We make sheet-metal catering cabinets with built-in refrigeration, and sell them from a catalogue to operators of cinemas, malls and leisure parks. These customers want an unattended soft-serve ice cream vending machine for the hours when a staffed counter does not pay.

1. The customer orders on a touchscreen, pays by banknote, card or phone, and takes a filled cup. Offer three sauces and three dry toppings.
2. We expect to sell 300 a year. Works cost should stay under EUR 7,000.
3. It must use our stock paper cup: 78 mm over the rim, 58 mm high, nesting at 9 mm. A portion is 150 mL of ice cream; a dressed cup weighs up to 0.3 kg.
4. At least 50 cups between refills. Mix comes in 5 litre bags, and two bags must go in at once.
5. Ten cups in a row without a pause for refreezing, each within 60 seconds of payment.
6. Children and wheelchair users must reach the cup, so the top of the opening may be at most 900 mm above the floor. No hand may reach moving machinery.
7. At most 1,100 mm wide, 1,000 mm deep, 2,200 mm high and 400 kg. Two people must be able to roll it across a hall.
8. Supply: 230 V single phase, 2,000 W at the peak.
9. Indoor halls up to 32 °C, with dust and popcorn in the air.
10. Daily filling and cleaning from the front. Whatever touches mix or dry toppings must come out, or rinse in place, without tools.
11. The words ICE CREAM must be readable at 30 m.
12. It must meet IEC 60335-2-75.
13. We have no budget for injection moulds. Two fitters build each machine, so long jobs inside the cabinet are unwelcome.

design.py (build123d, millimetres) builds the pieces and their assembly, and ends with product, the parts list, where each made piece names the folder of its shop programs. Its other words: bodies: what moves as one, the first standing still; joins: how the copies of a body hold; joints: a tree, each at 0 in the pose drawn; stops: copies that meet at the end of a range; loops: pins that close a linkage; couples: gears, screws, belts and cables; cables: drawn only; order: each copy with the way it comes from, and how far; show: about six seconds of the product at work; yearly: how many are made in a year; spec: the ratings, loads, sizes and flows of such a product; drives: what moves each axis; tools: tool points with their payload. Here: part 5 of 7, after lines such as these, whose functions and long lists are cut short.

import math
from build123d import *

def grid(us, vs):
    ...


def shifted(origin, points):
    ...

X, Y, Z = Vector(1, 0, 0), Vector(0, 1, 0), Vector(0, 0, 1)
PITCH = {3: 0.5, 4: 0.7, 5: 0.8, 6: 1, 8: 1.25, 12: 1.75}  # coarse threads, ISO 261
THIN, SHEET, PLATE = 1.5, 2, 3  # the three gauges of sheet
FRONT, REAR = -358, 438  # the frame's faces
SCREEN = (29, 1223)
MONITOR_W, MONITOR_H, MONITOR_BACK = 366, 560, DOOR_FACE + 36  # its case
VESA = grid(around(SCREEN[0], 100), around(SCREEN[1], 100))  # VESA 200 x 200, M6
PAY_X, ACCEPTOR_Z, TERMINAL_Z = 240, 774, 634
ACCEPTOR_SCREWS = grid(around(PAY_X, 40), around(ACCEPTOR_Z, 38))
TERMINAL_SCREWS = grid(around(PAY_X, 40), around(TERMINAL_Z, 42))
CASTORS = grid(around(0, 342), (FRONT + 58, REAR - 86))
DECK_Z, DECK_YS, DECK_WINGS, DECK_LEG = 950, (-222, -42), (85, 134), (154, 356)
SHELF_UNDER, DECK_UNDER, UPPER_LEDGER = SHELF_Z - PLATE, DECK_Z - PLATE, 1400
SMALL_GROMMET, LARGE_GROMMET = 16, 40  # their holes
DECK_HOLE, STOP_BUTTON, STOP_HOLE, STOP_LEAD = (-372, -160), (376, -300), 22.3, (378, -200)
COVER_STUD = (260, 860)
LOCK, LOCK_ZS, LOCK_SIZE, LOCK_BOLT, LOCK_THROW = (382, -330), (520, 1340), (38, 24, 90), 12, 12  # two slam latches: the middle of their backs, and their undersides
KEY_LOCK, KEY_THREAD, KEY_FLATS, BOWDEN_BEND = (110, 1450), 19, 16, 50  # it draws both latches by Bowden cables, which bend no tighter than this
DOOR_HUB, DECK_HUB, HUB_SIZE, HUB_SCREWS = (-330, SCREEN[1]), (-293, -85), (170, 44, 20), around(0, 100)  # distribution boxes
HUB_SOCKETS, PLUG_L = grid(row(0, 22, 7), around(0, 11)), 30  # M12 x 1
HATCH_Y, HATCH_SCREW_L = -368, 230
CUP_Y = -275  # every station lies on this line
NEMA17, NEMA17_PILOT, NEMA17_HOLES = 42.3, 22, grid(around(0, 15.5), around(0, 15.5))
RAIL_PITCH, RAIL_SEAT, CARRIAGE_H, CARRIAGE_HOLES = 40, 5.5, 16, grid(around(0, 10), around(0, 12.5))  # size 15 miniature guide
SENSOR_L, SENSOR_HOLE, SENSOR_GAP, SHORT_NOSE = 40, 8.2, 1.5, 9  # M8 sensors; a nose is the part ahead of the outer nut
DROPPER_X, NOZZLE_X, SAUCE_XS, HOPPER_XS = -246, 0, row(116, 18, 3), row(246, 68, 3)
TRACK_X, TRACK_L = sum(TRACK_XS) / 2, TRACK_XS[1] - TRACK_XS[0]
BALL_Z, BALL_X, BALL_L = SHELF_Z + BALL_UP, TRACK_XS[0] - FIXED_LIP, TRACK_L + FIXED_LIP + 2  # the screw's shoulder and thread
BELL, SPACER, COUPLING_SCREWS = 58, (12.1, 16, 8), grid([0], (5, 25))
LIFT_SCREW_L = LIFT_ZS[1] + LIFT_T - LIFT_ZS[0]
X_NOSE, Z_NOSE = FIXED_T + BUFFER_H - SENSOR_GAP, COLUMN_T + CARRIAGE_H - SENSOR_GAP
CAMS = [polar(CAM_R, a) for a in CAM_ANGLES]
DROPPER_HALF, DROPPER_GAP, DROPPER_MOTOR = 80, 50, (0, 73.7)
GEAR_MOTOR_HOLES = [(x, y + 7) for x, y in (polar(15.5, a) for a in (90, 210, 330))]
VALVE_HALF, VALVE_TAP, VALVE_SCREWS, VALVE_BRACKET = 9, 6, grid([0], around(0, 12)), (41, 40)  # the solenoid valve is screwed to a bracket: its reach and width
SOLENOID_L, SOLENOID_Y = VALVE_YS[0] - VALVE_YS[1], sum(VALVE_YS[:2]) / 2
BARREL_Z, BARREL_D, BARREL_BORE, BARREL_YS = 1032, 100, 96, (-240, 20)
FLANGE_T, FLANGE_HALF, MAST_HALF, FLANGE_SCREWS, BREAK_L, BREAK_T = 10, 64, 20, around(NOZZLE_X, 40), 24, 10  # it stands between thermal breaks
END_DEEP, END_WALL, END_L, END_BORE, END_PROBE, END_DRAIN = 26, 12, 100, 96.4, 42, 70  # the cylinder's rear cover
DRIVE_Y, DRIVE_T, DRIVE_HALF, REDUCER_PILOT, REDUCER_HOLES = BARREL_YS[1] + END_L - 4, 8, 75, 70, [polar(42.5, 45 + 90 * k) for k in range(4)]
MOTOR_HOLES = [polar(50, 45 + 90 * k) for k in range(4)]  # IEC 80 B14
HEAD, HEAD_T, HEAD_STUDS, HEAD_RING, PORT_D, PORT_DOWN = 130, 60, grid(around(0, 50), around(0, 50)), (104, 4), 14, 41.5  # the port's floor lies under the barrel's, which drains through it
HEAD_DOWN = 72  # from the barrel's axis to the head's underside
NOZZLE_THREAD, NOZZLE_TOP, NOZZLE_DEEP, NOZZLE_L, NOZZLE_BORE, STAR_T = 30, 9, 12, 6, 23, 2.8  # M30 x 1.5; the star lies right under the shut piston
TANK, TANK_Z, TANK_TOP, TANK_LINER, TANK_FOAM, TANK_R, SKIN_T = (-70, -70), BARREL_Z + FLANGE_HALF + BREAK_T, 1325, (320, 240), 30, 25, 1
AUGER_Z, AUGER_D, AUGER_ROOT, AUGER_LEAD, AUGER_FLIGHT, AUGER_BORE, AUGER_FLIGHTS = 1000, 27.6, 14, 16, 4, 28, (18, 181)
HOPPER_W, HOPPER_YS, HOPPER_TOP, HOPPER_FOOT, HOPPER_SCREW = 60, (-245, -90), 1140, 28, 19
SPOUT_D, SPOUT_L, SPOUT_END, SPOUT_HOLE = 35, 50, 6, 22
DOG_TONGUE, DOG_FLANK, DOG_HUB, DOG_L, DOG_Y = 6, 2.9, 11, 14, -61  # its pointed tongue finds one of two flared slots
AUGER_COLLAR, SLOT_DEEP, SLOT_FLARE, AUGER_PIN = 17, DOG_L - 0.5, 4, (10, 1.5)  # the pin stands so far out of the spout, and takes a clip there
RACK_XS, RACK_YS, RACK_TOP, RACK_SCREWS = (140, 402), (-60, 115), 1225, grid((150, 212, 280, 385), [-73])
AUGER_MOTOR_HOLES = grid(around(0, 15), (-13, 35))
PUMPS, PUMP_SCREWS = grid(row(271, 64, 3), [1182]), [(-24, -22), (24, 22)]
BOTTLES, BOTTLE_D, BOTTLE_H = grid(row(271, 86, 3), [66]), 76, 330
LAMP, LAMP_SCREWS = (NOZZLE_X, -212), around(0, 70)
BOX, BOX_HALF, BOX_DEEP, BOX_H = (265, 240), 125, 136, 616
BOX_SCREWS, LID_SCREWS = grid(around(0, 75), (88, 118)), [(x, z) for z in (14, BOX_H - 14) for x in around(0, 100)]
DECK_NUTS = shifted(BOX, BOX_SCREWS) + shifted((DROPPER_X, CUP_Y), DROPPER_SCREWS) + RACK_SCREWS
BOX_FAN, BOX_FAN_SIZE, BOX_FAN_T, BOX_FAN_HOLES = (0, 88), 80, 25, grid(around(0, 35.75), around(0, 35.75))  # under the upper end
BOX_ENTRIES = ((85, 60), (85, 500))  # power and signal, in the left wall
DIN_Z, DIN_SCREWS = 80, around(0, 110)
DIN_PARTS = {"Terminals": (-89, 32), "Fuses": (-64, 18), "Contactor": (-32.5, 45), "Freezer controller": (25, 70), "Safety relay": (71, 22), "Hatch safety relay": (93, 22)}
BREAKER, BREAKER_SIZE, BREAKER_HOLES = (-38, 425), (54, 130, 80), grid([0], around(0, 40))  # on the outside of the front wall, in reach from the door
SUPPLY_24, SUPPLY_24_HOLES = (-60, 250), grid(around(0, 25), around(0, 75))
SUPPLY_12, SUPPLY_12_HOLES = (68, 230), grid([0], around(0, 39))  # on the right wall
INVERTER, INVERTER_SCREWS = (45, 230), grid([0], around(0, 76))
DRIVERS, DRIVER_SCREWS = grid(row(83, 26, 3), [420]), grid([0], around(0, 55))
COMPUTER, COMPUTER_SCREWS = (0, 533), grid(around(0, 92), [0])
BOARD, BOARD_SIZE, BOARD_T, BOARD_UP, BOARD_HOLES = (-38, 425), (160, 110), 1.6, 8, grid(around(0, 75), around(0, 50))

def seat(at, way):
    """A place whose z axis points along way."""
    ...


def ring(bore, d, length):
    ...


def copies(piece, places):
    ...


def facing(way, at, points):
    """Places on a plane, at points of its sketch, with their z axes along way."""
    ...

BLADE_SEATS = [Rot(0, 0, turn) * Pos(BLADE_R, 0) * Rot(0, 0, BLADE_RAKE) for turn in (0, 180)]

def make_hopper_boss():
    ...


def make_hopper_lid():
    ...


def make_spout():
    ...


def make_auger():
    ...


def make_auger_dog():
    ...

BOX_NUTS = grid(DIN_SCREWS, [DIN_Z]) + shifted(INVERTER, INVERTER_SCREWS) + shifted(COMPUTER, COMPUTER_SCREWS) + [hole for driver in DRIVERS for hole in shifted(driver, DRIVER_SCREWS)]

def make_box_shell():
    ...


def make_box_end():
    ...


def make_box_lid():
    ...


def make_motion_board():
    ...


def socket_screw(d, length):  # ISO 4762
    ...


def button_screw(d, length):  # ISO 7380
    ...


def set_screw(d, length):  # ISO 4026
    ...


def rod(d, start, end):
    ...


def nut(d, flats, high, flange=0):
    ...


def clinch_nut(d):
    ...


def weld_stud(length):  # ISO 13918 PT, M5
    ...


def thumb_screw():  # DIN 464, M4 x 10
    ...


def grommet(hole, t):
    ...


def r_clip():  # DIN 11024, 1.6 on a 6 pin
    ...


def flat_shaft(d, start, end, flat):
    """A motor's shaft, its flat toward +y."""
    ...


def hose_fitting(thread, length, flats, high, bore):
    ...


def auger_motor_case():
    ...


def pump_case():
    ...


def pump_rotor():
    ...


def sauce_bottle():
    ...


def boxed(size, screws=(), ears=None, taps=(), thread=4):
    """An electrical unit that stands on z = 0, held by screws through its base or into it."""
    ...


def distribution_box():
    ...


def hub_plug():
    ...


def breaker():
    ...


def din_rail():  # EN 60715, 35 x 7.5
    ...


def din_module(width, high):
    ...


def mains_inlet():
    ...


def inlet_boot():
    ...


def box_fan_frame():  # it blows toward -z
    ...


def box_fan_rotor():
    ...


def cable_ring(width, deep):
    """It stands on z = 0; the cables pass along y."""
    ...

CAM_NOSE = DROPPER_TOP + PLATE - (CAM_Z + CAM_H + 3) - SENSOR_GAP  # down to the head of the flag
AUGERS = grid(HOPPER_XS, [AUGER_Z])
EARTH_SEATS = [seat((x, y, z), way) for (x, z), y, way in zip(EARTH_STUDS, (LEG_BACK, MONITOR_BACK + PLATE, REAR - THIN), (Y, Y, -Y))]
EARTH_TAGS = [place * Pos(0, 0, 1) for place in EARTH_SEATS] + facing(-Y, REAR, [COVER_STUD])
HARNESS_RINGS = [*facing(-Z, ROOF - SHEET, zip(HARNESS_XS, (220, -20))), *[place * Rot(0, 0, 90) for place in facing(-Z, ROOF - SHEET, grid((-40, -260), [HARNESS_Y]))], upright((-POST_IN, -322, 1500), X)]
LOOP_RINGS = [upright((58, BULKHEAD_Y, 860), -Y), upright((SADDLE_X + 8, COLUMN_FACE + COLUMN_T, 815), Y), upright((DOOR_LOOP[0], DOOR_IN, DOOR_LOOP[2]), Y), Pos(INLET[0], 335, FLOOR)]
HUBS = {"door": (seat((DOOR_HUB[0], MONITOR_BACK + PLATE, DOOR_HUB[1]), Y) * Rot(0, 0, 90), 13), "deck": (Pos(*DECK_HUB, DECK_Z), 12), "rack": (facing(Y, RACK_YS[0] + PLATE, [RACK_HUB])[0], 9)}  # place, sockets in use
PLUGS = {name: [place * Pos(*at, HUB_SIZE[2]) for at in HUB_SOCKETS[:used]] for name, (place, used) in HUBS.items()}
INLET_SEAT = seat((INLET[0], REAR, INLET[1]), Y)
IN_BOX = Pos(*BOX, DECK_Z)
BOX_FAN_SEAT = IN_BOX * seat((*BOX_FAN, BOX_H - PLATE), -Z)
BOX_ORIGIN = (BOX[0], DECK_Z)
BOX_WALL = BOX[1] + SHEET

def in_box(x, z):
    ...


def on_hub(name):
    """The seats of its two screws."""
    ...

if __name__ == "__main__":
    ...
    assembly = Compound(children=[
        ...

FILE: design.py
        *copies(make_hopper_boss(), facing(Z, DECK_Z + SHEET, grid(HOPPER_XS, [HOPPER_YS[0] + HOPPER_SCREW]))),  # Hopper boss
        *copies(make_spout(), facing(-Y, HOPPER_YS[0], AUGERS)),  # Spout
        *copies(make_hopper_lid(), facing(-Z, HOPPER_TOP + SKIN_T, grid(HOPPER_XS, [sum(HOPPER_YS) / 2]))),  # Hopper lid
        *copies(thumb_screw(), facing(-Z, DECK_UNDER, grid(HOPPER_XS, [HOPPER_YS[0] + HOPPER_SCREW]))),  # Thumb screw
        *copies(make_auger(), facing(-Y, HOPPER_YS[1], AUGERS)),  # Auger
        *copies(make_auger_dog(), facing(-Y, DOG_Y, AUGERS)),  # Auger dog
        *copies(r_clip(), facing(-Y, HOPPER_YS[0] - SPOUT_L - AUGER_PIN[1], AUGERS)),  # Auger clip
        *copies(set_screw(4, 6), facing(Z, AUGER_Z + 9, grid(HOPPER_XS, [DOG_Y - 6]))),  # Dog set screw, thread lock
        *copies(auger_motor_case(), facing(-Y, RACK_YS[0] + PLATE, AUGERS)),  # Auger motor
        *copies(flat_shaft(8, -11.9, 15, (1, 3, 15)), facing(-Y, RACK_YS[0] + PLATE, AUGERS)),  # Auger motor shaft
        *copies(button_screw(4, 8), facing(-Y, RACK_YS[0], [hole for auger in AUGERS for hole in shifted(auger, AUGER_MOTOR_HOLES)])),  # Auger motor screw, thread lock
        *copies(pump_case(), facing(-Y, RACK_YS[0], PUMPS)),  # Pump
        *copies(pump_rotor(), facing(-Y, RACK_YS[0], PUMPS)),  # Pump rotor
        *copies(button_screw(3, 6), facing(-Y, RACK_YS[0] - PLATE, [hole for pump in PUMPS for hole in shifted(pump, PUMP_SCREWS)])),  # Pump screw
        HUBS["rack"][0] * distribution_box(),  # Rack distribution box-1
        *copies(button_screw(3, 6), on_hub("rack")),  # Rack box screw
        *copies(hub_plug(), PLUGS["rack"]),  # Rack plug
        *copies(sauce_bottle(), facing(Z, DECK_Z, BOTTLES)),  # Sauce bottle
        *copies(hose_fitting(6, 9, 10, 4, 3), facing(Z, DECK_Z, grid(SAUCE_XS, [CUP_Y]))),  # Sauce nozzle
        *copies(nut(6, 10, 3.2), facing(-Z, DECK_UNDER, grid(SAUCE_XS, [CUP_Y]))),  # Sauce nozzle nut
        seat((*LAMP, DECK_UNDER), -Z) * boxed((126, 16, 16), grid(LAMP_SCREWS, [0]), (152, 16), thread=3),  # UV lamp-1
        *copies(button_screw(3, 6), facing(-Z, DECK_UNDER - PLATE, shifted(LAMP, grid(LAMP_SCREWS, [0])))),  # Lamp screw

        IN_BOX * make_box_shell(),  # Box shell-1
        *copies(make_box_end(), [IN_BOX, IN_BOX * Pos(0, 0, BOX_H) * Rot(0, 180, 0)]),  # Box end
        IN_BOX * Pos(0, BOX_DEEP, 0) * make_box_lid(),  # Box lid-1
        *copies(socket_screw(5, 10), facing(Z, DECK_Z + PLATE, shifted(BOX, BOX_SCREWS))),  # Box screw
        *copies(clinch_nut(5), facing(-Z, DECK_UNDER, DECK_NUTS)),  # Deck nut
        *copies(clinch_nut(4), facing(-Y, BOX[1] + BOX_DEEP - PLATE, shifted(BOX_ORIGIN, LID_SCREWS))),  # Lid nut
        *copies(clinch_nut(4), facing(-Y, BOX[1], shifted(BOX_ORIGIN, BOX_NUTS))),  # Box nut
        *copies(button_screw(4, 8), facing(Y, BOX[1] + BOX_DEEP + THIN, shifted(BOX_ORIGIN, LID_SCREWS))),  # Lid screw
        *copies(grommet(LARGE_GROMMET, SHEET), facing(-X, BOX[0] - BOX_HALF, shifted((BOX[1], DECK_Z), BOX_ENTRIES))),  # Box grommet
        BOX_FAN_SEAT * box_fan_frame(),  # Box fan frame-1
        BOX_FAN_SEAT * box_fan_rotor(),  # Box fan rotor-1
        *copies(button_screw(3, 30), [BOX_FAN_SEAT * place for place in facing(Z, BOX_FAN_T, BOX_FAN_HOLES)]),  # Box fan screw
        in_box(0, DIN_Z) * din_rail(),  # DIN rail-1
        *copies(button_screw(4, 6), facing(Y, BOX_WALL + 1, shifted(BOX_ORIGIN, grid(DIN_SCREWS, [DIN_Z])))),  # DIN rail screw
        IN_BOX * seat((BREAKER[0], 0, BREAKER[1]), -Y) * breaker(),  # Breaker-1
        *copies(button_screw(4, 6), [in_box(*hole) for hole in shifted(BREAKER, BREAKER_HOLES)]),  # Breaker screw
        in_box(DIN_PARTS["Fuses"][0], DIN_Z) * din_module(DIN_PARTS["Fuses"][1], 60),  # Fuses-1
        in_box(DIN_PARTS["Contactor"][0], DIN_Z) * din_module(DIN_PARTS["Contactor"][1], 75),  # Contactor-1
        in_box(DIN_PARTS["Safety relay"][0], DIN_Z) * din_module(DIN_PARTS["Safety relay"][1], 75),  # Safety relay-1
        in_box(DIN_PARTS["Hatch safety relay"][0], DIN_Z) * din_module(DIN_PARTS["Hatch safety relay"][1], 75),  # Hatch safety relay-1
        in_box(DIN_PARTS["Freezer controller"][0], DIN_Z) * din_module(DIN_PARTS["Freezer controller"][1], 60),  # Freezer controller-1
        in_box(DIN_PARTS["Terminals"][0], DIN_Z) * din_module(DIN_PARTS["Terminals"][1], 52),  # Terminals-1
        in_box(*SUPPLY_24) * boxed((115, 215, 30), taps=SUPPLY_24_HOLES),  # Motion supply-1
        *copies(button_screw(4, 6), facing(-Y, BOX[1], shifted(BOX_ORIGIN, shifted(SUPPLY_24, SUPPLY_24_HOLES)))),  # Motion supply screw
        IN_BOX * seat((BOX_HALF - SHEET, *SUPPLY_12), -X) * boxed((97, 129, 30), taps=SUPPLY_12_HOLES, thread=3),  # Computer supply-1
        *copies(button_screw(3, 6), [IN_BOX * place for place in facing(X, BOX_HALF, shifted(SUPPLY_12, SUPPLY_12_HOLES))]),  # Computer supply screw
        in_box(*INVERTER) * boxed((72, 140, 118), INVERTER_SCREWS, (72, 164)),  # Inverter-1
        *copies(boxed((24, 100, 76), DRIVER_SCREWS, (24, 120)), [in_box(*driver) for driver in DRIVERS[:2]]),  # Stepper driver
        in_box(*DRIVERS[2]) * boxed((24, 100, 76), DRIVER_SCREWS, (24, 120)),  # Hatch driver-1
        in_box(*COMPUTER) * boxed((170, 100, 45), COMPUTER_SCREWS, (196, 100)),  # Computer-1
        *copies(button_screw(4, 8), facing(Y, BOX_WALL + PLATE, shifted(BOX_ORIGIN, BOX_NUTS[len(DIN_SCREWS):]))),  # Panel mount screw
        in_box(*BOARD) * Pos(0, 0, BOARD_UP - SHEET) * make_motion_board(),  # Motion board-1
        *copies(ring(3, 4.2, BOARD_UP), facing(Y, BOX[1], shifted(BOX_ORIGIN, shifted(BOARD, BOARD_HOLES)))),  # Board standoff

        *copies(button_screw(3, 6), facing(Y, BOX[1] + BOARD_UP + BOARD_T, shifted(BOX_ORIGIN, shifted(BOARD, BOARD_HOLES)))),  # Board screw
        *copies(weld_stud(12), EARTH_SEATS),  # Earth stud
        facing(-Y, REAR + THIN, [COVER_STUD])[0] * rod(5, 0, 12),  # Cover stud-1
        *copies(ring(5.3, 10, 1), EARTH_TAGS),  # Earth tag
        *copies(nut(5, 8, 5, 11.8), [place * Pos(0, 0, 1) for place in EARTH_TAGS]),  # Earth nut
        HUBS["deck"][0] * distribution_box(),  # Deck distribution box-1
        *copies(button_screw(3, 6), on_hub("deck")),  # Deck box screw
        *copies(hub_plug(), PLUGS["deck"]),  # Deck plug
        Pos(*DECK_HOLE, DECK_Z) * grommet(LARGE_GROMMET, PLATE),  # Deck grommet-1
        Pos(*STOP_LEAD, DECK_Z) * grommet(SMALL_GROMMET, PLATE),  # Lock grommet-1
        INLET_SEAT * inlet_boot(),  # Inlet boot-1
        *copies(cable_ring(70, 50), HARNESS_RINGS),  # Harness ring
        *copies(cable_ring(40, 26), LOOP_RINGS),  # Loop ring
        INLET_SEAT * mains_inlet(),  # Mains inlet-1
    ])


# ======================================================================== Parts list

STEEL, STRUCTURAL, STAINLESS = "steel DC01", "mild steel S235", "stainless steel 304"
ALUMINIUM, EXTRUDED, ACETAL = "aluminium 6061-T6", "aluminium 6063-T6", "acetal (POM)"
WHITE, PINK, ROSE, GREY = "#f4f2ec paint", "#ee5aa0 paint", "#f5b5cd paint", "grey paint"
OPAL, BRIGHT, ALLOY = "#f9a8cc plastic", "stainless steel", "aluminium"
CASTOR = "swivel castor with a side brake and a 125 mm polyurethane wheel, 200 kg"
MONITOR = "open-frame touch monitor, portrait, 12 V 30 W, VESA 200"
ACCEPTOR, TERMINAL = "note acceptor with stacker, MDB, 24 V 10 W", "card and phone payment terminal, MDB, 24 V 5 W"
PIVOT, PIVOT_BUSH = "shoulder screw 8 x 10, M6, ISO 7379, 12.9", "flanged plain bush 8 x 10 x 9, flange 15, plastic"
DOOR_LOCK = "solenoid slam latch 24 V 8 W, sprung bevelled bolt, 12 mm throw, 5 kN, with an eye for a release cable"
HATCH_CATCH = "solenoid catch 24 V 8 W, sprung bevelled bolt, 10 mm throw"
SECURITY_SCREW = "security button head screw M5 x 8, pin in socket, stainless A2"
PLUG, LAGGING_TAPE = "keyed plug M12 x 1, straight, moulded on its lead", "closed-cell foam insulation tape, self-adhesive"
FLANGE_NUT = "serrated flange nut M5, class 8, zinc plated, DIN 6923"
HUB, PROXIMITY = "distribution box with 14 keyed M12 sockets", "inductive proximity switch M8 x 1, PNP, 3 mm on all metals, 24 V 10 mA"
HATCH_DRIVE, Z_DRIVE = (f"lead screw stepper motor 17 x 48, Tr8 x 8, {length:g} long" for length in (HATCH_SCREW_L, LIFT_SCREW_L))
X_GUIDE, Z_GUIDE = (f"profile rail and carriage miniature 15, standard, {length:g} long, 4.61 kN" for length in (TRACK_L - 2, 300))
BALL_SCREW = f"ball screw and nut 16 x 16, thread {BALL_L:g} long, 7.1 kN"
X_DRIVE = "stepper motor NEMA 23, 1.2 N m, 2.8 A, 8 mm shaft"
DROPPER_DRIVE = "DC gear motor 24 V 0.4 A, 35 rpm, 0.7 N m, offset shaft"
CONDENSER = "hermetic R404A condensing unit with fan motor and pressure cut-outs, 230 V 650 W"
REDUCER = "worm gear reducer size 50, 7.5 to 1, IEC 80 B14 input, socket for a 20 x 14 beater shaft, sealed, 70 N m"
BEATER_DRIVE = "three-phase induction motor 230 V 0.75 kW, 1400 rpm, frame 80, face flange"
DRAW_DRIVE = "electric linear actuator 24 V 1.2 A, 400 N, 15 mm/s, stroke 30, with end switches"
AUGER_DRIVE = "right-angle DC gear motor 24 V 0.8 A, 60 rpm, 1 N m"
BOX_COOLER = "axial fan 80 x 80 x 25 with ribbed corners, brushless motor 24 V 2.4 W, 64 m3/h"
PUMP = "peristaltic pump with gear motor, 24 V 0.5 A, 200 rpm, 0.3 N m"


def tapped(d, way, face, depth, points=((0, 0),), pitch=None):
    """Threaded holes that start on a plane."""
    return {"threads": [{"male": False, "d": d, "pitch": pitch or PITCH[d], "from": list(place.position), "to": list(place.position + way * depth)} for place in facing(way, face, points)]}


def threaded(d, pitch, start, end):
    return {"threads": [{"male": True, "d": d, "pitch": pitch, "from": [0, 0, start], "to": [0, 0, end]}]}


def sockets():
    return tapped(12, Z, HUB_SIZE[2], -9, HUB_SOCKETS, 1)


MADE = {  # count, material, finish
    "Castor pad": (4, STRUCTURAL, WHITE), "Side rail": (2, STRUCTURAL, WHITE), "Cross rail": (3, STRUCTURAL, WHITE), "Floor": (1, STEEL, WHITE),
    "Post": (4, STRUCTURAL, WHITE), "Rear post": (2, STEEL, WHITE), "Deck leg": (1, STRUCTURAL, WHITE), "Bulkhead": (1, STEEL, WHITE),
    "Front ledger": (6, STRUCTURAL, WHITE), "Rear ledger": (4, STRUCTURAL, WHITE), "Shelf": (1, STEEL, WHITE), "Deck": (1, STEEL, WHITE),
    "Top rail": (2, STRUCTURAL, WHITE), "Top cross rail": (2, STRUCTURAL, WHITE), "Roof": (1, STEEL, WHITE), "Front side skin": (2, STEEL, WHITE),
    "Left rear skin": (1, STEEL, WHITE), "Right rear skin": (1, STEEL, WHITE), "Duct half": (2, STEEL, WHITE), "Side plinth": (2, STEEL, PINK),
    "Rear plinth": (1, STEEL, PINK), "Rear cover": (1, STEEL, WHITE), "Baffle upper face": (1, STEEL, ROSE), "Baffle waist": (1, STEEL, ROSE),
    "Baffle lower face": (1, STEEL, ROSE), "Baffle rim": (1, STEEL, ROSE), "Baffle lower rim": (1, STEEL, ROSE), "Baffle arm": (3, STEEL, ROSE),
    "Front hood": (1, STEEL, PINK), "Rear hood": (1, STEEL, PINK), "Canopy end": (1, STEEL, PINK), "Notch wall": (1, STEEL, PINK), "Notch slope": (1, STEEL, PINK),
    "Canopy bearer": (2, STEEL, PINK), "Sign rail": (1, ALUMINIUM, PINK), "Letter I": (1, "acrylic", OPAL), "Letter C": (2, "acrylic", OPAL),
    "Letter E": (2, "acrylic", OPAL), "Letter R": (1, "acrylic", OPAL), "Letter A": (1, "acrylic", OPAL), "Letter M": (1, "acrylic", OPAL), "Door skin": (1, STEEL, WHITE),
    "Door stile": (2, STRUCTURAL, WHITE), "Door rail": (2, STRUCTURAL, WHITE), "Hatch header": (1, STRUCTURAL, WHITE), "Screen strap": (2, STEEL, WHITE),
    "Door plinth": (1, STEEL, PINK), "Frame lug": (3, STRUCTURAL, WHITE), "Hinge doubler": (3, STEEL, WHITE), "Door lug": (3, STRUCTURAL, WHITE),
    "Stay lug": (1, STRUCTURAL, WHITE), "Stay block": (1, STRUCTURAL, WHITE), "Door stay": (1, STRUCTURAL, "zinc steel"), "Lock keeper": (2, STRUCTURAL, WHITE),
    "Lock plate": (3, STRUCTURAL, WHITE), "Dog hook": (2, STRUCTURAL, WHITE), "Grille": (1, STEEL, WHITE), "Inlet bracket": (1, STEEL, PINK), "Catch plate": (1, STEEL, "zinc steel"),
    "Canopy cap": (1, "ABS", "#ee5aa0 plastic"), "Cap block": (4, "ABS", "white plastic"), "Screen surround": (1, "acrylic", "#f4559c plastic"),
    "Hatch bezel": (1, "ABS", "#f2679f plastic"), "Payment recess": (1, "ABS", "#e9e7e2 plastic"), "Drain pipe": (1, STAINLESS, BRIGHT),
    "Weld boss": (6, STRUCTURAL, WHITE), "Hatch panel": (1, "PC", "#cf2f5c plastic"), "Hatch guide": (2, ACETAL, "white plastic"),
    "Hatch motor bracket": (1, STEEL, WHITE), "Hatch nut bracket": (1, STEEL, "zinc steel"), "Chamber shell": (1, STAINLESS, BRIGHT),
    "Chamber floor": (1, STAINLESS, BRIGHT), "Chamber roof": (1, STAINLESS, BRIGHT), "Drip tray": (1, "PETG", "white plastic"), "Track": (1, EXTRUDED, ALLOY),
    "Fixed plate": (1, ALUMINIUM, ALLOY), "Floating plate": (1, ALUMINIUM, ALLOY), "Bearing spacer": (1, STAINLESS, BRIGHT), "Motor bell": (1, ALUMINIUM, ALLOY),
    "Nut block": (1, ALUMINIUM, ALLOY), "Saddle": (1, ALUMINIUM, ALLOY), "Column": (1, ALUMINIUM, ALLOY), "Lift plate": (2, ALUMINIUM, ALLOY),
    "Cup arm": (1, STAINLESS, BRIGHT), "Dropper base": (1, STAINLESS, BRIGHT), "Dropper top": (1, STAINLESS, BRIGHT), "Scroll cam": (4, "PA12", "white plastic"),
    "Magazine socket": (1, ACETAL, "white plastic"), "Magazine": (1, "acrylic", "clear"), "Tower base": (1, STEEL, GREY), "Tower leg": (4, STRUCTURAL, GREY),
    "Tower beam": (2, STRUCTURAL, GREY), "Tower tie": (2, STRUCTURAL, GREY), "Tower top": (1, STRUCTURAL, GREY), "Drive plate": (1, STRUCTURAL, GREY),
    "Tank leg": (1, STRUCTURAL, GREY), "Valve bracket": (1, STEEL, GREY), "Suction line": (1, "copper", "copper"), "Liquid line": (1, "copper", "copper"), "Injection line": (1, "copper", "copper"),
    "Barrel": (1, STAINLESS, BRIGHT), "Barrel flange": (1, STAINLESS, BRIGHT), "Barrel strip": (1, STAINLESS, BRIGHT), "Jacket": (1, STAINLESS, BRIGHT),
    "Union": (2, STAINLESS, BRIGHT), "Barrel end": (1, STAINLESS, BRIGHT), "Mast cheek": (2, STAINLESS, BRIGHT), "Beater shaft": (1, STAINLESS, BRIGHT),
    "Spider": (5, STAINLESS, BRIGHT), "Beater helix": (1, STAINLESS, BRIGHT), "Scraper blade": (2, ACETAL, "white plastic"), "Head": (1, ACETAL, "white plastic"),
    "Nozzle": (1, ACETAL, "white plastic"), "Piston": (1, ACETAL, "white plastic"), "Tank base": (1, STAINLESS, BRIGHT), "Tank case": (2, STAINLESS, BRIGHT),
    "Tank liner": (2, STAINLESS, BRIGHT), "Tank bottom": (1, STAINLESS, BRIGHT), "Tank collar": (1, STAINLESS, BRIGHT), "Tank coil": (1, "copper", "copper"),
    "Feed pipe": (1, STAINLESS, BRIGHT), "Feed tube": (1, STAINLESS, BRIGHT), "Thermal break": (4, "phenolic laminate", "brown plastic"), "Rear drip pan": (1, "PETG", "white plastic"),
    "Tank lid": (1, STAINLESS, BRIGHT), "Lid handle": (1, STAINLESS, BRIGHT), "Rack": (1, STAINLESS, BRIGHT), "Hopper trough": (3, STAINLESS, BRIGHT), "Hopper end": (6, STAINLESS, BRIGHT),
    "Hopper boss": (3, STAINLESS, BRIGHT), "Spout": (3, STAINLESS, BRIGHT), "Hopper lid": (3, STAINLESS, BRIGHT), "Auger": (3, ACETAL, "white plastic"),
    "Auger dog": (3, STAINLESS, BRIGHT), "Box shell": (1, STEEL, GREY), "Box end": (2, STEEL, GREY), "Box lid": (1, STEEL, GREY), "Motion board": (1, "FR4", "green"),
}
STANDARD = {  # count, size
    "Shelf nut": (14, "CLINCH M4"), "Side plinth screw": (8, "ISO7380 M5x8"), "Plinth nut": (11, "CLINCH M5"), "Rear plinth screw": (3, "ISO7380 M5x8"),
    "Grille nut": (4, "CLINCH M5"), "Cover nut": (8, "CLINCH M5"), "Castor bolt, thread lock": (16, "ISO4017 M8x12"), "Baffle nut": (6, "CLINCH M6"),
    "Baffle screw": (6, "ISO7380 M6x10"), "Canopy nut": (4, "CLINCH M6"), "Canopy screw": (4, "ISO7380 M6x10"), "Sign screw": (6, "ISO7380 M3x6"),
    "Letter screw": (13, "ISO10642 M4x16"), "Door plinth screw, thread lock": (3, "ISO7380 M5x8"), "Sill nut": (3, "CLINCH M5"), "Door buffer": (4, "FOOT 12x2"),
    "Lock screw, thread lock": (6, "ISO4762 M5x16"), "Cap screw": (4, "ISO7380 M5x16"), "Monitor screw, thread lock": (4, "ISO7380 M6x10"), "Surround screw": (4, "ISO7380 M4x10"),
    "Bezel screw": (4, "ISO7380 M4x10"), "Acceptor screw": (4, "ISO7380 M4x8"), "Terminal screw": (4, "ISO7380 M4x8"), "Catch plate screw": (2, "ISO7380 M5x16"), "Catch screw, thread lock": (2, "ISO4762 M3x30"),
    "Door box screw": (2, "ISO7380 M3x6"), "Guide screw": (4, "ISO7380 M5x12"), "Panel nut": (2, "ISO10511 M4"), "Panel screw": (2, "ISO7380 M4x16"),
    "Hatch motor screw, thread lock": (4, "ISO4762 M3x6"), "Hatch nut screw, thread lock": (4, "ISO4762 M3x8"), "Hatch upper buffer": (2, "FOOT 12x6"), "Hatch lower buffer": (2, "FOOT 12x6"),
    "Hatch sensor nut": (2, "ISO4035 M8x1"), "Chamber screw": (6, "ISO7380 M4x8"), "Light barrier nut": (4, "ISO4035 M8x1"), "Track screw": (8, "ISO4762 M4x12"),
    "X rail screw": (32, "ISO4762 M3x12"), "Fixed plate screw": (4, "ISO4762 M5x30"), "Floating plate screw": (4, "ISO4762 M5x20"),
    "Fixed bearing inner ring": (2, "BEARING 6001"), "Fixed bearing outer ring": (2, "BEARING 6001"), "Floating bearing inner ring": (1, "BEARING 6000"),
    "Floating bearing outer ring": (1, "BEARING 6000"), "Lock nut, thread lock": (1, "ISO4035 M12x1"), "Bell screw": (4, "ISO4762 M4x25"), "Coupling screw, thread lock": (2, "ISO4026 M4x8"),
    "X motor screw, thread lock": (4, "ISO4762 M4x16"), "X buffer": (2, "FOOT 12x6"), "Ball nut screw, thread lock": (4, "ISO4762 M4x20"), "Saddle screw, thread lock": (8, "ISO4762 M3x14"),
    "Block screw, thread lock": (2, "ISO4762 M5x20"), "Column screw, thread lock": (2, "ISO4762 M5x20"), "Z rail screw": (8, "ISO4762 M3x12"), "Lift plate screw": (4, "ISO4762 M4x20"),
    "Z motor screw, thread lock": (4, "ISO4762 M3x14"), "Z nut screw, thread lock": (4, "ISO4762 M3x8"), "Steady bearing inner ring": (1, "BEARING 608"),
    "Steady bearing outer ring": (1, "BEARING 608"), "Z buffer": (2, "FOOT 12x6"), "Arm screw, thread lock": (4, "ISO4762 M3x8"), "Dropper post screw, thread lock": (8, "ISO7380 M3x8"),
    "Dropper screw": (4, "ISO7380 M5x10"), "Cam spindle": (4, "ISO2338 8x55"), "Cam set screw, thread lock": (4, "ISO4026 M4x16"), "Cam insert": (4, "INSERT M4x8"),
    "Flag insert": (1, "INSERT M3x5"), "Cam flag, thread lock": (1, "ISO4762 M3x6"), "Pulley set screw, thread lock": (4, "ISO4026 M4x4"), "Motor pulley set screw, thread lock": (1, "ISO4026 M4x5"),
    "Dropper motor screw, thread lock": (3, "ISO4762 M3x6"), "Dropper sensor nut": (1, "ISO4035 M8x1"), "Socket screw": (3, "ISO4762 M3x12"), "Tower screw, thread lock": (4, "ISO7380 M6x12"),
    "Floor nut": (4, "CLINCH M6"), "Flange screw, thread lock": (2, "ISO10642 M6x25"), "Reducer screw, thread lock": (4, "ISO4762 M8x20"), "Beater motor bolt, thread lock": (4, "ISO4017 M6x20"),
    "Head O-ring": (1, "ORING 104x4"), "Head stud, thread lock": (4, "ROD M8x80"), "Piston O-ring": (2, "ORING 19.5x2.5"), "Push rod bolt": (1, "ISO4762 M6x35"),
    "Push rod nut": (1, "ISO7040 M6"), "Tank screw": (4, "ISO4762 M5x12"), "Rack screw": (4, "ISO7380 M5x10"), "Dog set screw, thread lock": (3, "ISO4026 M4x6"),
    "Auger motor screw, thread lock": (12, "ISO7380 M4x8"), "Pump screw": (6, "ISO7380 M3x6"), "Rack box screw": (2, "ISO7380 M3x6"), "Sauce nozzle nut": (3, "ISO4035 M6"),
    "Lamp screw": (2, "ISO7380 M3x6"), "Box screw": (4, "ISO4762 M5x10"), "Deck nut": (12, "CLINCH M5"), "Lid nut": (4, "CLINCH M4"), "Box nut": (12, "CLINCH M4"),
    "Lid screw": (4, "ISO7380 M4x8"), "Box fan screw": (4, "ISO7380 M3x30"), "DIN rail screw": (2, "ISO7380 M4x6"), "Motion supply screw": (4, "ISO7380 M4x6"),
    "Computer supply screw": (2, "ISO7380 M3x6"), "Panel mount screw": (10, "ISO7380 M4x8"), "Board standoff": (4, "STANDOFF M3x8"), "Board screw": (4, "ISO7380 M3x6"),
    "Cover stud": (1, "STUD M5x12"), "Deck box screw": (2, "ISO7380 M3x6"), "Breaker screw": (2, "ISO7380 M4x6"), "Tank front screw, thread lock": (2, "ISO4762 M6x25"),
    "Valve screw, thread lock": (2, "ISO4762 M4x8"),
}
UNITS = {  # count, sold as, material, finish, grams
    "Castor plate": (4, CASTOR, "zinc steel", "zinc steel", 304),
    "Castor fork": (4, CASTOR, "zinc steel", "zinc steel", 430),
    "Castor wheel": (4, CASTOR, "polyurethane on nylon", "#333336 plastic", 358),
    "Sign light": (1, "LED strip 12 V 4 W, self-adhesive", "silicone", "white plastic", 12),
    "Sign grommet": (1, "rubber grommet for a 16 mm hole", "rubber", "black rubber", 1.5),
    "Roof grommet": (1, "rubber grommet for a 16 mm hole", "rubber", "black rubber", 1.5),
    "Hinge bush": (3, PIVOT_BUSH, "filled pa6", "dark grey plastic", 0.5),
    "Hinge screw, thread lock": (3, PIVOT, "alloy steel 12.9", "blackened steel", 11),
    "Stay bush": (1, PIVOT_BUSH, "filled pa6", "dark grey plastic", 0.5),
    "Stay screw, thread lock": (2, PIVOT, "alloy steel 12.9", "blackened steel", 11),
    "Stay friction washer": (1, "friction washer 8.4 x 20 x 1.4, hard fibre", "phenolic laminate", "brown plastic", 0.5),
    "Stay disc spring": (1, "disc spring DIN 2093 C, 16 x 8.2 x 0.4, 154 N", "spring steel 51CrV4", "blackened steel", 0.47),
    "Cover screw": (8, SECURITY_SCREW, "stainless steel 304", "stainless steel", 2),
    "Grille screw": (4, SECURITY_SCREW, "stainless steel 304", "stainless steel", 2),
    "Filter mat": (1, "washable open-cell filter mat, 20 ppi, 6 thick", "foam", "black rubber", 14),
    "Key lock": (1, "key cylinder M19 x 1 with a drum for two release cables, keyed different", "zinc alloy", "chrome", 70),
    "Key lock nut": (1, "thin nut M19 x 1, 22 across flats", "brass", "nickel", 4),
    "Door safety switch": (1, "inductive safety switch 24 V 20 mA, two safety outputs, 8 mm range", "pbt, glass-filled", "yellow plastic", 120),
    "Stop button": (1, "slim emergency stop button for a 22 mm hole, 47 deep, twist release, 2 NC", "pa6", "red plastic", 51),
    "Stop button nut": (1, "fixing ring M22 x 1.5", "pa6", "grey plastic", 4),
    "Lock case": (2, DOOR_LOCK, "zinc steel", "zinc steel", 300),
    "Lock bolt": (2, DOOR_LOCK, "steel", "steel", 35),
    "Catch case": (1, HATCH_CATCH, "zinc steel", "zinc steel", 125),
    "Catch bolt": (1, HATCH_CATCH, "steel", "steel", 14),
    "Safety edge": (1, "pressure-sensitive safety edge 24 V 3 mA, 18 x 3.5, self-adhesive", "rubber EPDM", "black rubber", 25),
    "Touch monitor": (1, MONITOR, "steel and glass", "black paint", 5200),
    "Monitor display": (1, MONITOR, "glass", "#f6eef0 plastic", 800),
    "Screen light": (2, "LED strip 12 V 2 W, self-adhesive", "silicone", "white plastic", 8),
    "Note acceptor": (1, ACCEPTOR, "PC-ABS", "black plastic", 750),
    "Note lip": (1, ACCEPTOR, "PC", "#c42c4c plastic", 12),
    "Cash cassette": (1, "lockable cassette for a note stacker, 500 notes", "PC-ABS", "black plastic", 600),
    "Card terminal": (1, TERMINAL, "PC-ABS", "#f2d91c plastic", 260),
    "Terminal keypad": (1, TERMINAL, "PC", "black plastic", 15),
    "Door distribution box": (1, HUB, "pa6", "grey plastic", 260),
    **{f"{name.capitalize()} plug": (len(places), PLUG, "brass and TPU", "black plastic", 12) for name, places in PLUGS.items()},
    "Hatch motor": (1, HATCH_DRIVE, "laminated steel", "black paint", 364),
    "Hatch lead screw": (1, HATCH_DRIVE, "stainless steel 304", "rolled steel", 78),
    "Hatch lead nut": (1, HATCH_DRIVE, "brass", "brass", 14),
    "Hatch end sensor": (1, PROXIMITY, "brass", "nickel", 14),
    "Hatch safety switch": (1, "inductive safety switch M8 x 1, 24 V 20 mA, two safety outputs", "brass", "nickel", 14),
    "Light barrier": (4, "through-beam light barrier M8, sender or receiver, 24 V 20 mA", "brass", "nickel", 14),
    "Waste bin": (1, "Gastronorm container GN 1/9, 100 deep", "stainless steel 304", "stainless steel", 260),
    "Waste tank": (1, "open waste water container, 14 litres", "PP", "white plastic", 520),
    "Tray pin": (2, "weld stud M5 x 12, ISO 13918 PT, stainless A2", "stainless steel 304", "stainless steel", 1.6),
    "X rail": (2, X_GUIDE, "bearing steel", "ground steel", 678),
    "X carriage": (2, X_GUIDE, "bearing steel", "ground steel", 59),
    "Ball screw": (1, BALL_SCREW, "bearing steel", "bright steel", 990),
    "Ball nut": (1, BALL_SCREW, "bearing steel", "grey steel", 228),
    "Bearing circlip": (1, "shaft circlip DIN 471 10 x 1, groove 9.6 x 1.1", "spring steel", "blackened spring steel", 0.4),
    "Coupling": (1, "jaw coupling 25 x 30 for set screws, bores 8 and 10, 5 N m", "aluminium", "aluminium", 32),
    "X motor": (1, X_DRIVE, "laminated steel", "black paint", 691),
    "X motor shaft": (1, X_DRIVE, "stainless steel 303", "ground steel", 9),
    "X home sensor": (1, PROXIMITY, "brass", "nickel", 14),
    "Z rail": (1, Z_GUIDE, "bearing steel", "ground steel", 318),
    "Z carriage": (1, Z_GUIDE, "bearing steel", "ground steel", 59),
    "Z motor": (1, Z_DRIVE, "laminated steel", "black paint", 364),
    "Z lead screw": (1, Z_DRIVE, "stainless steel 304", "rolled steel", 110),
    "Z lead nut": (1, Z_DRIVE, "brass", "brass", 14),
    "Z home sensor": (1, PROXIMITY, "brass", "nickel", 14),
    "Cup sensor": (1, "diffuse light sensor M8 x 1, 150 mm, PNP, 24 V 20 mA", "brass", "nickel", 14),
    "Cup": (1, "paper cup 78 x 58", "card", "#f7b9d2 paint", 4),
    "Dropper post": (4, "hexagon standoff M3 x 50, female-female, 5.5 across flats, brass", "brass", "brass", 10.4),
    "Cam bush": (8, "flanged plain bush 8 x 10 x 4, flange 15, plastic", "filled pa6", "dark grey plastic", 0.3),
    "Cam pulley": (4, "GT2 pulley with hub, 30 teeth, 8 mm bore", "aluminium 6061", "aluminium", 9),
    "Motor pulley": (1, "GT2 pulley with hub, 30 teeth, 6 mm bore", "aluminium 6061", "aluminium", 10),
    "Dropper belt": (1, "timing belt round-tooth 2 mm, 6 wide, endless, 420 long, 210 teeth", "rubber", "black rubber", 3),
    "Dropper motor": (1, DROPPER_DRIVE, "steel", "zinc steel", 163),
    "Dropper motor shaft": (1, DROPPER_DRIVE, "steel", "steel", 7),
    "Dropper sensor": (1, PROXIMITY, "brass", "nickel", 14),
    "Cup stack": (1, "60 paper cups 78 x 58, nested", "card", "#f7b9d2 paint", 240),
    "Condensing unit": (1, CONDENSER, "zinc steel", "black steel", 23850),
    "Condenser fan": (1, CONDENSER, "aluminium", "aluminium", 152),
    "Duct seal": (1, "closed-cell foam sealing strip, self-adhesive, 15 thick", "foam", "black rubber", 25),
    "Unit stud": (4, "self-clinching stud M8 x 16, flush head", "steel, class 8", "zinc steel", 6),
    "Unit nut": (4, "serrated flange nut M8, class 8, zinc plated, DIN 6923", "steel, class 8", "zinc steel", 7),
    "Solenoid valve": (1, "twin refrigerant solenoid valve, 230 V 2 x 6 W, brazed", "brass", "brass", 380),
    "Expansion valve": (1, "automatic expansion valve, R404A, 1 kW, brazed", "brass", "brass", 160),
    "Capillary": (1, "copper capillary tube 2 x 0.7 bore, 2.5 m, coiled, with sleeve", "copper", "copper", 62),
    "Pressure regulator": (1, "evaporator pressure regulator, R404A, set to 4.6 bar for -2 C, brazed", "brass", "brass", 110),
    "Tongue shim": (2, "slotted shims 24 x 24, a pack of 2 to 4 mm picked to fit", "stainless steel 304", "stainless steel", 11),
    "Tongue bolt, thread lock": (2, "hex flange bolt M6 x 12, class 8.8, zinc plated, DIN 6921", "steel, class 8.8", "zinc steel", 7.5),
    "Flange lagging": (1, LAGGING_TAPE, "foam", "black rubber", 15),
    "End lagging": (1, LAGGING_TAPE, "foam", "black rubber", 22),
    "Suction lagging": (1, LAGGING_TAPE, "foam", "black rubber", 10),
    "Injection lagging": (1, LAGGING_TAPE, "foam", "black rubber", 4),
    "Barrel insulation": (2, "foam pipe insulation 114 x 16, half shell", "foam", "black rubber", 45),
    "Beater seal": (1, "bell seal for a 20 mm beater shaft, food-grade NBR, 3 bar", "rubber NBR", "black rubber", 14),
    "Beater bush": (1, "flanged plain bush 20 x 23 x 16.5, flange 30, plastic", "filled pa6", "dark grey plastic", 3),
    "Barrel thermistor": (1, "NTC 10 k screw-in probe M6, flush tip, with its sealing ring, food grade", "stainless steel 316", "stainless steel", 11),
    "Reducer case": (1, REDUCER, "aluminium", "grey paint", 2100),
    "Reducer wheel": (1, REDUCER, "phosphor bronze", "brass", 1000),
    "Reducer worm": (1, REDUCER, "case-hardening steel 16MnCr5", "ground steel", 400),
    "Beater motor": (1, BEATER_DRIVE, "aluminium", "grey paint", 9365),
    "Beater motor shaft": (1, BEATER_DRIVE, "steel C45", "steel", 135),
    "Star knob": (4, "star knob 40, M8 threaded bush, DIN 6336", "pa6, glass-filled", "black plastic", 20),
    "Push rod case": (1, DRAW_DRIVE, "aluminium", "aluminium", 310),
    "Push rod": (1, DRAW_DRIVE, "stainless steel 304", "stainless steel", 60),
    "Draw pin": (1, "clevis pin ISO2341 B 6 x 30, 2 mm cross hole, stainless", "stainless steel 303", "stainless steel", 8),
    "Draw clip": (1, "R-clip 1.6 mm, for 6 to 8 mm pin, DIN11024, stainless A2", "stainless spring steel", "stainless steel", 1.3),
    "Auger clip": (3, "R-clip 1.6 mm, for 6 to 8 mm pin, DIN11024, stainless A2", "stainless spring steel", "stainless steel", 1.3),
    "Tank foam": (1, "two-part polyurethane foam resin", "foam", "#e8d9a0 plastic", 420),
    "Mix probe": (1, "weld-in level probe with NTC 10 k, food grade", "stainless steel 316", "stainless steel", 35),
    "Thumb screw": (3, "knurled thumb screw M4 x 10, with collar, head 16 x 9.5", "stainless steel 303", "stainless steel", 8),
    "Auger motor": (3, AUGER_DRIVE, "zinc alloy", "zinc alloy", 400),
    "Auger motor shaft": (3, AUGER_DRIVE, "steel", "steel", 10),
    "Pump": (3, PUMP, "PC", "grey plastic", 280),
    "Pump rotor": (3, PUMP, "acetal (POM)", "white plastic", 15),
    "Rack distribution box": (1, HUB, "pa6", "grey plastic", 260),
    "Sauce bottle": (3, "sauce bottle 1.2 litres with pierced cap", "PP", "#8a4a2c plastic", 75),
    "Sauce nozzle": (3, "hose nozzle M6, bore 3, barb for a 6.4 mm hose", "stainless steel 316", "stainless steel", 6),
    "UV lamp": (1, "enclosed UV-C LED lamp 24 V 3 W", "aluminium", "aluminium", 55),
    "Box grommet": (2, "rubber grommet for a 40 mm hole", "rubber", "black rubber", 6),
    "Box fan frame": (1, BOX_COOLER, "pbt, glass-filled", "black plastic", 44),
    "Box fan rotor": (1, BOX_COOLER, "pbt, glass-filled", "dark grey plastic", 30),
    "DIN rail": (1, "DIN rail 35 x 7.5, 232 long", "zinc steel", "zinc steel", 75),
    "Breaker": (1, "main switch and residual current breaker with overload, 230 V 16 A 30 mA, in a closed case", "pa6", "light grey plastic", 380),
    "Fuses": (1, "three fuse terminals 230 V 4 A, 5 x 20, DIN clip", "pa6", "light grey plastic", 45),
    "Contactor": (1, "contactor 230 V 12 A with overload relay, 230 V coil, DIN clip", "pa6", "light grey plastic", 330),
    "Safety relay": (1, "safety relay 24 V, two channels, 3 NO 8 A, DIN clip", "pa6", "light grey plastic", 160),
    "Hatch safety relay": (1, "safety relay 24 V, two channels, 3 NO 8 A, DIN clip", "pa6", "light grey plastic", 160),
    "Freezer controller": (1, "soft-serve controller 230 V, two 10 k thermistors, level input, two RS-485 ports, DIN clip", "pa6", "light grey plastic", 210),
    "Terminals": (1, "terminal blocks 2.5 mm2 with earth terminal, DIN clip", "pa6", "light grey plastic", 70),
    "Motion supply": (1, "switching power supply in a vented case, 230 V to 24 V 8.8 A", "aluminium", "aluminium", 660),
    "Computer supply": (1, "switching power supply in a vented case, 230 V to 12 V 8.5 A", "aluminium", "aluminium", 340),
    "Inverter": (1, "frequency inverter 230 V one phase, 0.75 kW, 4.2 A, RS-485, safe torque off", "PC-ABS", "dark grey plastic", 900),
    "Stepper driver": (2, "stepper driver 24 V, 1 to 4.2 A, step and direction", "aluminium", "black paint", 230),
    "Hatch driver": (1, "stepper driver 24 V, 0.3 to 2.2 A, set to 0.6 A, step and direction", "aluminium", "black paint", 200),
    "Computer": (1, "fanless industrial computer 12 V 20 W with 4G, RS-232, RS-485 and MDB", "aluminium", "black paint", 950),
    "Earth stud": (3, "weld stud M5 x 12, ISO 13918 PT, steel 4.8, copper plated", "mild steel S235", "copper plated steel", 1.6),
    "Earth tag": (4, "ring terminal for M5, 2.5 mm2", "copper", "tin", 0.6),
    "Earth nut": (4, FLANGE_NUT, "steel, class 8", "zinc steel", 2.1),
    "Deck distribution box": (1, HUB, "pa6", "grey plastic", 260),
    "Deck grommet": (1, "rubber grommet for a 40 mm hole", "rubber", "black rubber", 6),
    "Lock grommet": (1, "rubber grommet for a 16 mm hole", "rubber", "black rubber", 1.5),
    "Inlet boot": (1, "insulating boot for a C20 inlet", "soft PVC", "black rubber", 7),
    "Harness ring": (5, "cable ring 70 x 50, self-adhesive", "pa6", "grey plastic", 6),
    "Loop ring": (4, "cable ring 40 x 26, self-adhesive, with tie", "pa6", "grey plastic", 3),
    "Mains inlet": (1, "snap-in mains inlet, IEC 60320 C20, 250 V 16 A", "pa6", "black plastic", 16),
}
DETAILS = {  # threads, and what is soft or only held
    "Hinge screw, thread lock": threaded(6, 1, -2.6, -11),
    "Stay screw, thread lock": threaded(6, 1, -2.6, -11),
    "Touch monitor": tapped(6, Y, MONITOR_BACK, -10, shifted((-SCREEN[0], -SCREEN[1]), VESA)),
    "Note acceptor": tapped(4, Y, 0, -7, shifted((-PAY_X, -ACCEPTOR_Z), ACCEPTOR_SCREWS)),
    "Card terminal": tapped(4, Y, 0, -7, shifted((-PAY_X, -TERMINAL_Z), TERMINAL_SCREWS)),
    "Hatch motor": tapped(3, Z, 0, -4.5, NEMA17_HOLES),
    **{name: threaded(8, 1, 0, -SHORT_NOSE) for name in ("Hatch end sensor", "Hatch safety switch")},
    **{name: threaded(5, 0.8, 0, -8) for name in ("Cover screw", "Grille screw")},
    **{f"{name.capitalize()} distribution box": sockets() for name in HUBS},
    **{f"{name.capitalize()} plug": threaded(12, 1, 0, -8) for name in HUBS},
    "Stay disc spring": {"flexible": True},
    "Key lock": threaded(KEY_THREAD, 1, 0, -20),
    "Key lock nut": tapped(KEY_THREAD, Z, 0, 3, pitch=1),
    "Stop button": threaded(22, 1.5, -0.5, -13),
    "Stop button nut": tapped(22, Z, 0, 6, pitch=1.5),
    "Tongue bolt, thread lock": threaded(6, 1, -2, -12),
    "Breaker": tapped(4, Z, 0, 5, BREAKER_HOLES),
    "Cup sensor": threaded(8, 1, 0, -Z_NOSE),
    "Light barrier": threaded(8, 1, 0, -SHORT_NOSE),
    "X carriage": tapped(3, Z, CARRIAGE_H, -5, CARRIAGE_HOLES),
    "Ball screw": threaded(12, 1, -22, -36),
    "Coupling": tapped(4, Y, 12.5, -7.5, COUPLING_SCREWS),
    "X home sensor": threaded(8, 1, 0, -X_NOSE),
    "Z carriage": tapped(3, Z, CARRIAGE_H, -5, CARRIAGE_HOLES),
    "Z motor": tapped(3, Z, 0, -4.5, NEMA17_HOLES),
    "Z home sensor": threaded(8, 1, 0, -Z_NOSE),
    "Cup": {"prop": True},
    "Dropper post": {"threads": tapped(3, Z, 0, 8)["threads"] + tapped(3, Z, DROPPER_GAP, -8)["threads"]},
    "Cam pulley": tapped(4, Y, 8, -4, [(0, 12)]),
    "Motor pulley": tapped(4, Y, 8, -5, [(0, 12)]),
    "Dropper belt": {"flexible": True},
    "Dropper motor": tapped(3, Z, 0, 4, GEAR_MOTOR_HOLES),
    "Dropper sensor": threaded(8, 1, 0, -CAM_NOSE),
    "Cup stack": {"prop": True},
    "Unit stud": threaded(8, 1.25, 3, 16),
    "Unit nut": tapped(8, Z, 0, 8),
    "Solenoid valve": tapped(4, Z, -VALVE_HALF, VALVE_TAP, shifted((0, SOLENOID_L / 2), VALVE_SCREWS)),
    "Barrel flange": tapped(8, Y, 0, FLANGE_T, HEAD_STUDS),
    "Barrel thermistor": threaded(6, 1, 0, -END_WALL),
    "Reducer case": tapped(8, Y, 0, 14, REDUCER_HOLES),
    "Beater motor": tapped(6, Z, 0, -12, MOTOR_HOLES),
    "Head": tapped(NOZZLE_THREAD, Z, -HEAD_DOWN, NOZZLE_DEEP - 2.5, [(0, CUP_Y - BARREL_YS[0])], 1.5),
    "Star knob": tapped(8, Z, 0, 14),
    "Nozzle": threaded(NOZZLE_THREAD, 1.5, 2, NOZZLE_TOP - 2),
    "Thumb screw": threaded(4, 0.7, 0, -10),
    "Auger motor": tapped(4, Z, 0, -6, AUGER_MOTOR_HOLES),
    "Sauce nozzle": threaded(6, 1, 0, -9),
    "Motion supply": tapped(4, Z, 0, 5, SUPPLY_24_HOLES),
    "Computer supply": tapped(3, Z, 0, 5, SUPPLY_12_HOLES),
    "Earth stud": threaded(5, 0.8, 1, 12),
    "Earth nut": tapped(5, Z, 0, 5),
}
COUNT = {name: row[0] for table in (MADE, STANDARD, UNITS) for name, row in table.items()}
PIECES = {
    **{name: {"folder": name.lower().replace(" ", "_"), "material": material, "finish": finish} for name, (count, material, finish) in MADE.items()},
    **{name: {"bought": size} for name, (count, size) in STANDARD.items()},
    **{name: {"bought": sold_as, "material": material, "finish": finish, "grams": grams} for name, (count, sold_as, material, finish, grams) in UNITS.items()},
}
for name, more in DETAILS.items():
    PIECES[name].update(more)


def every(*names):
    """Copies by name: "Post" is all posts, "Post-2" the second, and "@door" a group."""
    return [copy for name in names for copy in ([f"{name}-{k + 1}" for k in range(COUNT[name])] if name in COUNT else [name])]


def some(name, *numbers):
    return [f"{name}-{k}" for k in numbers]


def joined(how, first, *others):
    """Joins each copy of the others to the first, in even shares if it has several copies too."""
    firsts, joins = every(first), []
    for other in others:
        seconds = every(other)
        count = max(len(firsts), len(seconds))
        joins += [[firsts[k * len(firsts) // count], seconds[k * len(seconds) // count], how] for k in range(count)]
    return joins


def put(way, travel, *names, **more):
    """One step for each name; a list of names goes in together."""
    return [{"put": every(*name) if isinstance(name, list) else every(name), "from": list(way), "travel": travel, **more} for name in names]


def singly(way, travel, *names):
    return put(way, travel, *every(*names))


def under_carriage(way, name, covered, carriages, push):
    """A rail's screws; the carriage is pushed aside for those that it covers."""
    return put(way, 20, [c for c in every(name) if c not in some(name, *covered)]) + put(way, 20, some(name, *covered), aside={c: list(push) for c in every(carriages)})


def led_in(names, *path):
    return [{"put": every(*names), "path": [list(move) for move in path]}]


def formed(how, name):
    return [{"put": every(name), "in_place": how}]


def group(name, *steps):
    return [{"group": name, "steps": [step for several in steps for step in several]}]


def clinched(sheet, way, *nuts):
    """Presses its share of the nuts into each copy of a sheet; the group has the copy's name."""
    return [step for copy in every(sheet) for step in group(copy.lower(), put(way, 10, copy, [nut for first, nut, how in joined("press", sheet, *nuts) if first == copy]))]


def with_nuts(sheet):
    return [f"@{copy.lower()}" for copy in every(sheet)]


def joint(kind, name, on, at, axis, travel=None, **more):
    return {"name": name, "type": kind, "on": on, "moves": name, "at": list(at), "axis": list(axis), **({"range": list(travel)} if travel else {}), **more}


def drive(name, case, output, rated, peak, speed):
    return {"joint": name, "by": [case, output], "rated": rated, "peak": peak, "speed": speed}


# ======================================================================== What moves

CAM_NUMBERS, AUGER_NUMBERS, PUMP_NUMBERS, CASTOR_NUMBERS, LOCK_NUMBERS, BLADE_NUMBERS = (range(1, len(places) + 1) for places in (CAMS, AUGERS, PUMPS, CASTORS, LOCK_ZS, BLADE_SEATS))
BODIES = {
    "frame": ["Floor-1"],
    "door": every("Door skin", "Door stile", "Door rail", "Hatch header", "Screen strap", "Door plinth", "Door plinth screw, thread lock", "Sill nut", "Hinge doubler", "Door lug", "Hinge bush", "Stay lug", "Stay screw, thread lock-1", "Lock keeper", "Canopy cap", "Cap block", "Cap screw",
                  "Touch monitor", "Monitor display", "Monitor screw, thread lock", "Screen surround", "Screen light", "Surround screw", "Hatch bezel", "Bezel screw", "Payment recess", "Note acceptor", "Note lip",
                  "Acceptor screw", "Card terminal", "Terminal keypad", "Terminal screw", "Weld boss", "Door distribution box", "Door box screw", "Door plug", "Dog hook",
                  "Hatch guide", "Guide screw", "Hatch motor bracket", "Hatch motor", "Hatch motor screw, thread lock", "Hatch upper buffer", "Hatch lower buffer", "Hatch end sensor", "Hatch sensor nut",
                  "Hatch safety switch", "Safety edge", "Catch plate", "Catch plate screw", "Catch case", "Catch screw, thread lock", "Earth stud-2", "Earth tag-2", "Earth nut-2", "Loop ring-3"),
    "stay": every("Door stay", "Stay bush"),
    **{f"lock {k}": [f"Lock bolt-{k}"] for k in LOCK_NUMBERS},
    "catch": ["Catch bolt-1"],
    "cassette": ["Cash cassette-1"],
    "hatch": every("Hatch panel", "Hatch nut bracket", "Panel screw", "Panel nut", "Hatch lead nut", "Hatch nut screw, thread lock"),
    "hatch screw": ["Hatch lead screw-1"],
    "carrier x": every("X carriage", "Ball nut", "Nut block", "Ball nut screw, thread lock", "Saddle", "Saddle screw, thread lock", "Block screw, thread lock", "Column", "Column screw, thread lock", "Z rail", "Z rail screw", "Lift plate", "Lift plate screw",
                       "Z motor", "Z motor screw, thread lock", "Steady bearing outer ring", "Z buffer", "Z home sensor", "Cup sensor", "Loop ring-2"),
    "x screw": every("Ball screw", "Fixed bearing inner ring", "Floating bearing inner ring", "Bearing circlip", "Bearing spacer", "Lock nut, thread lock", "Coupling", "Coupling screw, thread lock", "X motor shaft"),
    "carrier z": every("Z carriage", "Cup arm", "Arm screw, thread lock", "Z lead nut", "Z nut screw, thread lock", "Cup"),
    "z screw": every("Z lead screw", "Steady bearing inner ring"),
    "dropper": every("Dropper motor shaft", "Motor pulley", "Motor pulley set screw, thread lock"),
    **{f"cam {k}": [f"{name}-{k}" for name in ("Cam spindle", "Scroll cam", "Cam insert", "Cam set screw, thread lock", "Cam pulley", "Pulley set screw, thread lock")] + every("Flag insert", "Cam flag, thread lock") * (k == 3) for k in CAM_NUMBERS},
    "beater": every("Beater shaft", "Spider", "Beater helix", "Beater seal", "Reducer wheel"),
    **{f"blade {k}": [f"Scraper blade-{k}"] for k in BLADE_NUMBERS},
    "beater worm": every("Reducer worm", "Beater motor shaft"),
    "draw": every("Piston", "Piston O-ring", "Push rod"),
    "draw pin": every("Draw pin", "Draw clip"),
    **{f"auger {k}": [f"{name}-{k}" for name in ("Auger motor shaft", "Auger dog", "Dog set screw, thread lock", "Auger", "Auger clip")] for k in AUGER_NUMBERS},
    **{f"pump {k}": [f"Pump rotor-{k}"] for k in PUMP_NUMBERS},
    "fan": ["Condenser fan-1"],
    "box fan": ["Box fan rotor-1"],
    **{f"swivel {k}": [f"Castor fork-{k}"] for k in CASTOR_NUMBERS},
    **{f"wheel {k}": [f"Castor wheel-{k}"] for k in CASTOR_NUMBERS},
}
UNLOCKED = {f"lock {k}": LOCK_THROW for k in LOCK_NUMBERS}
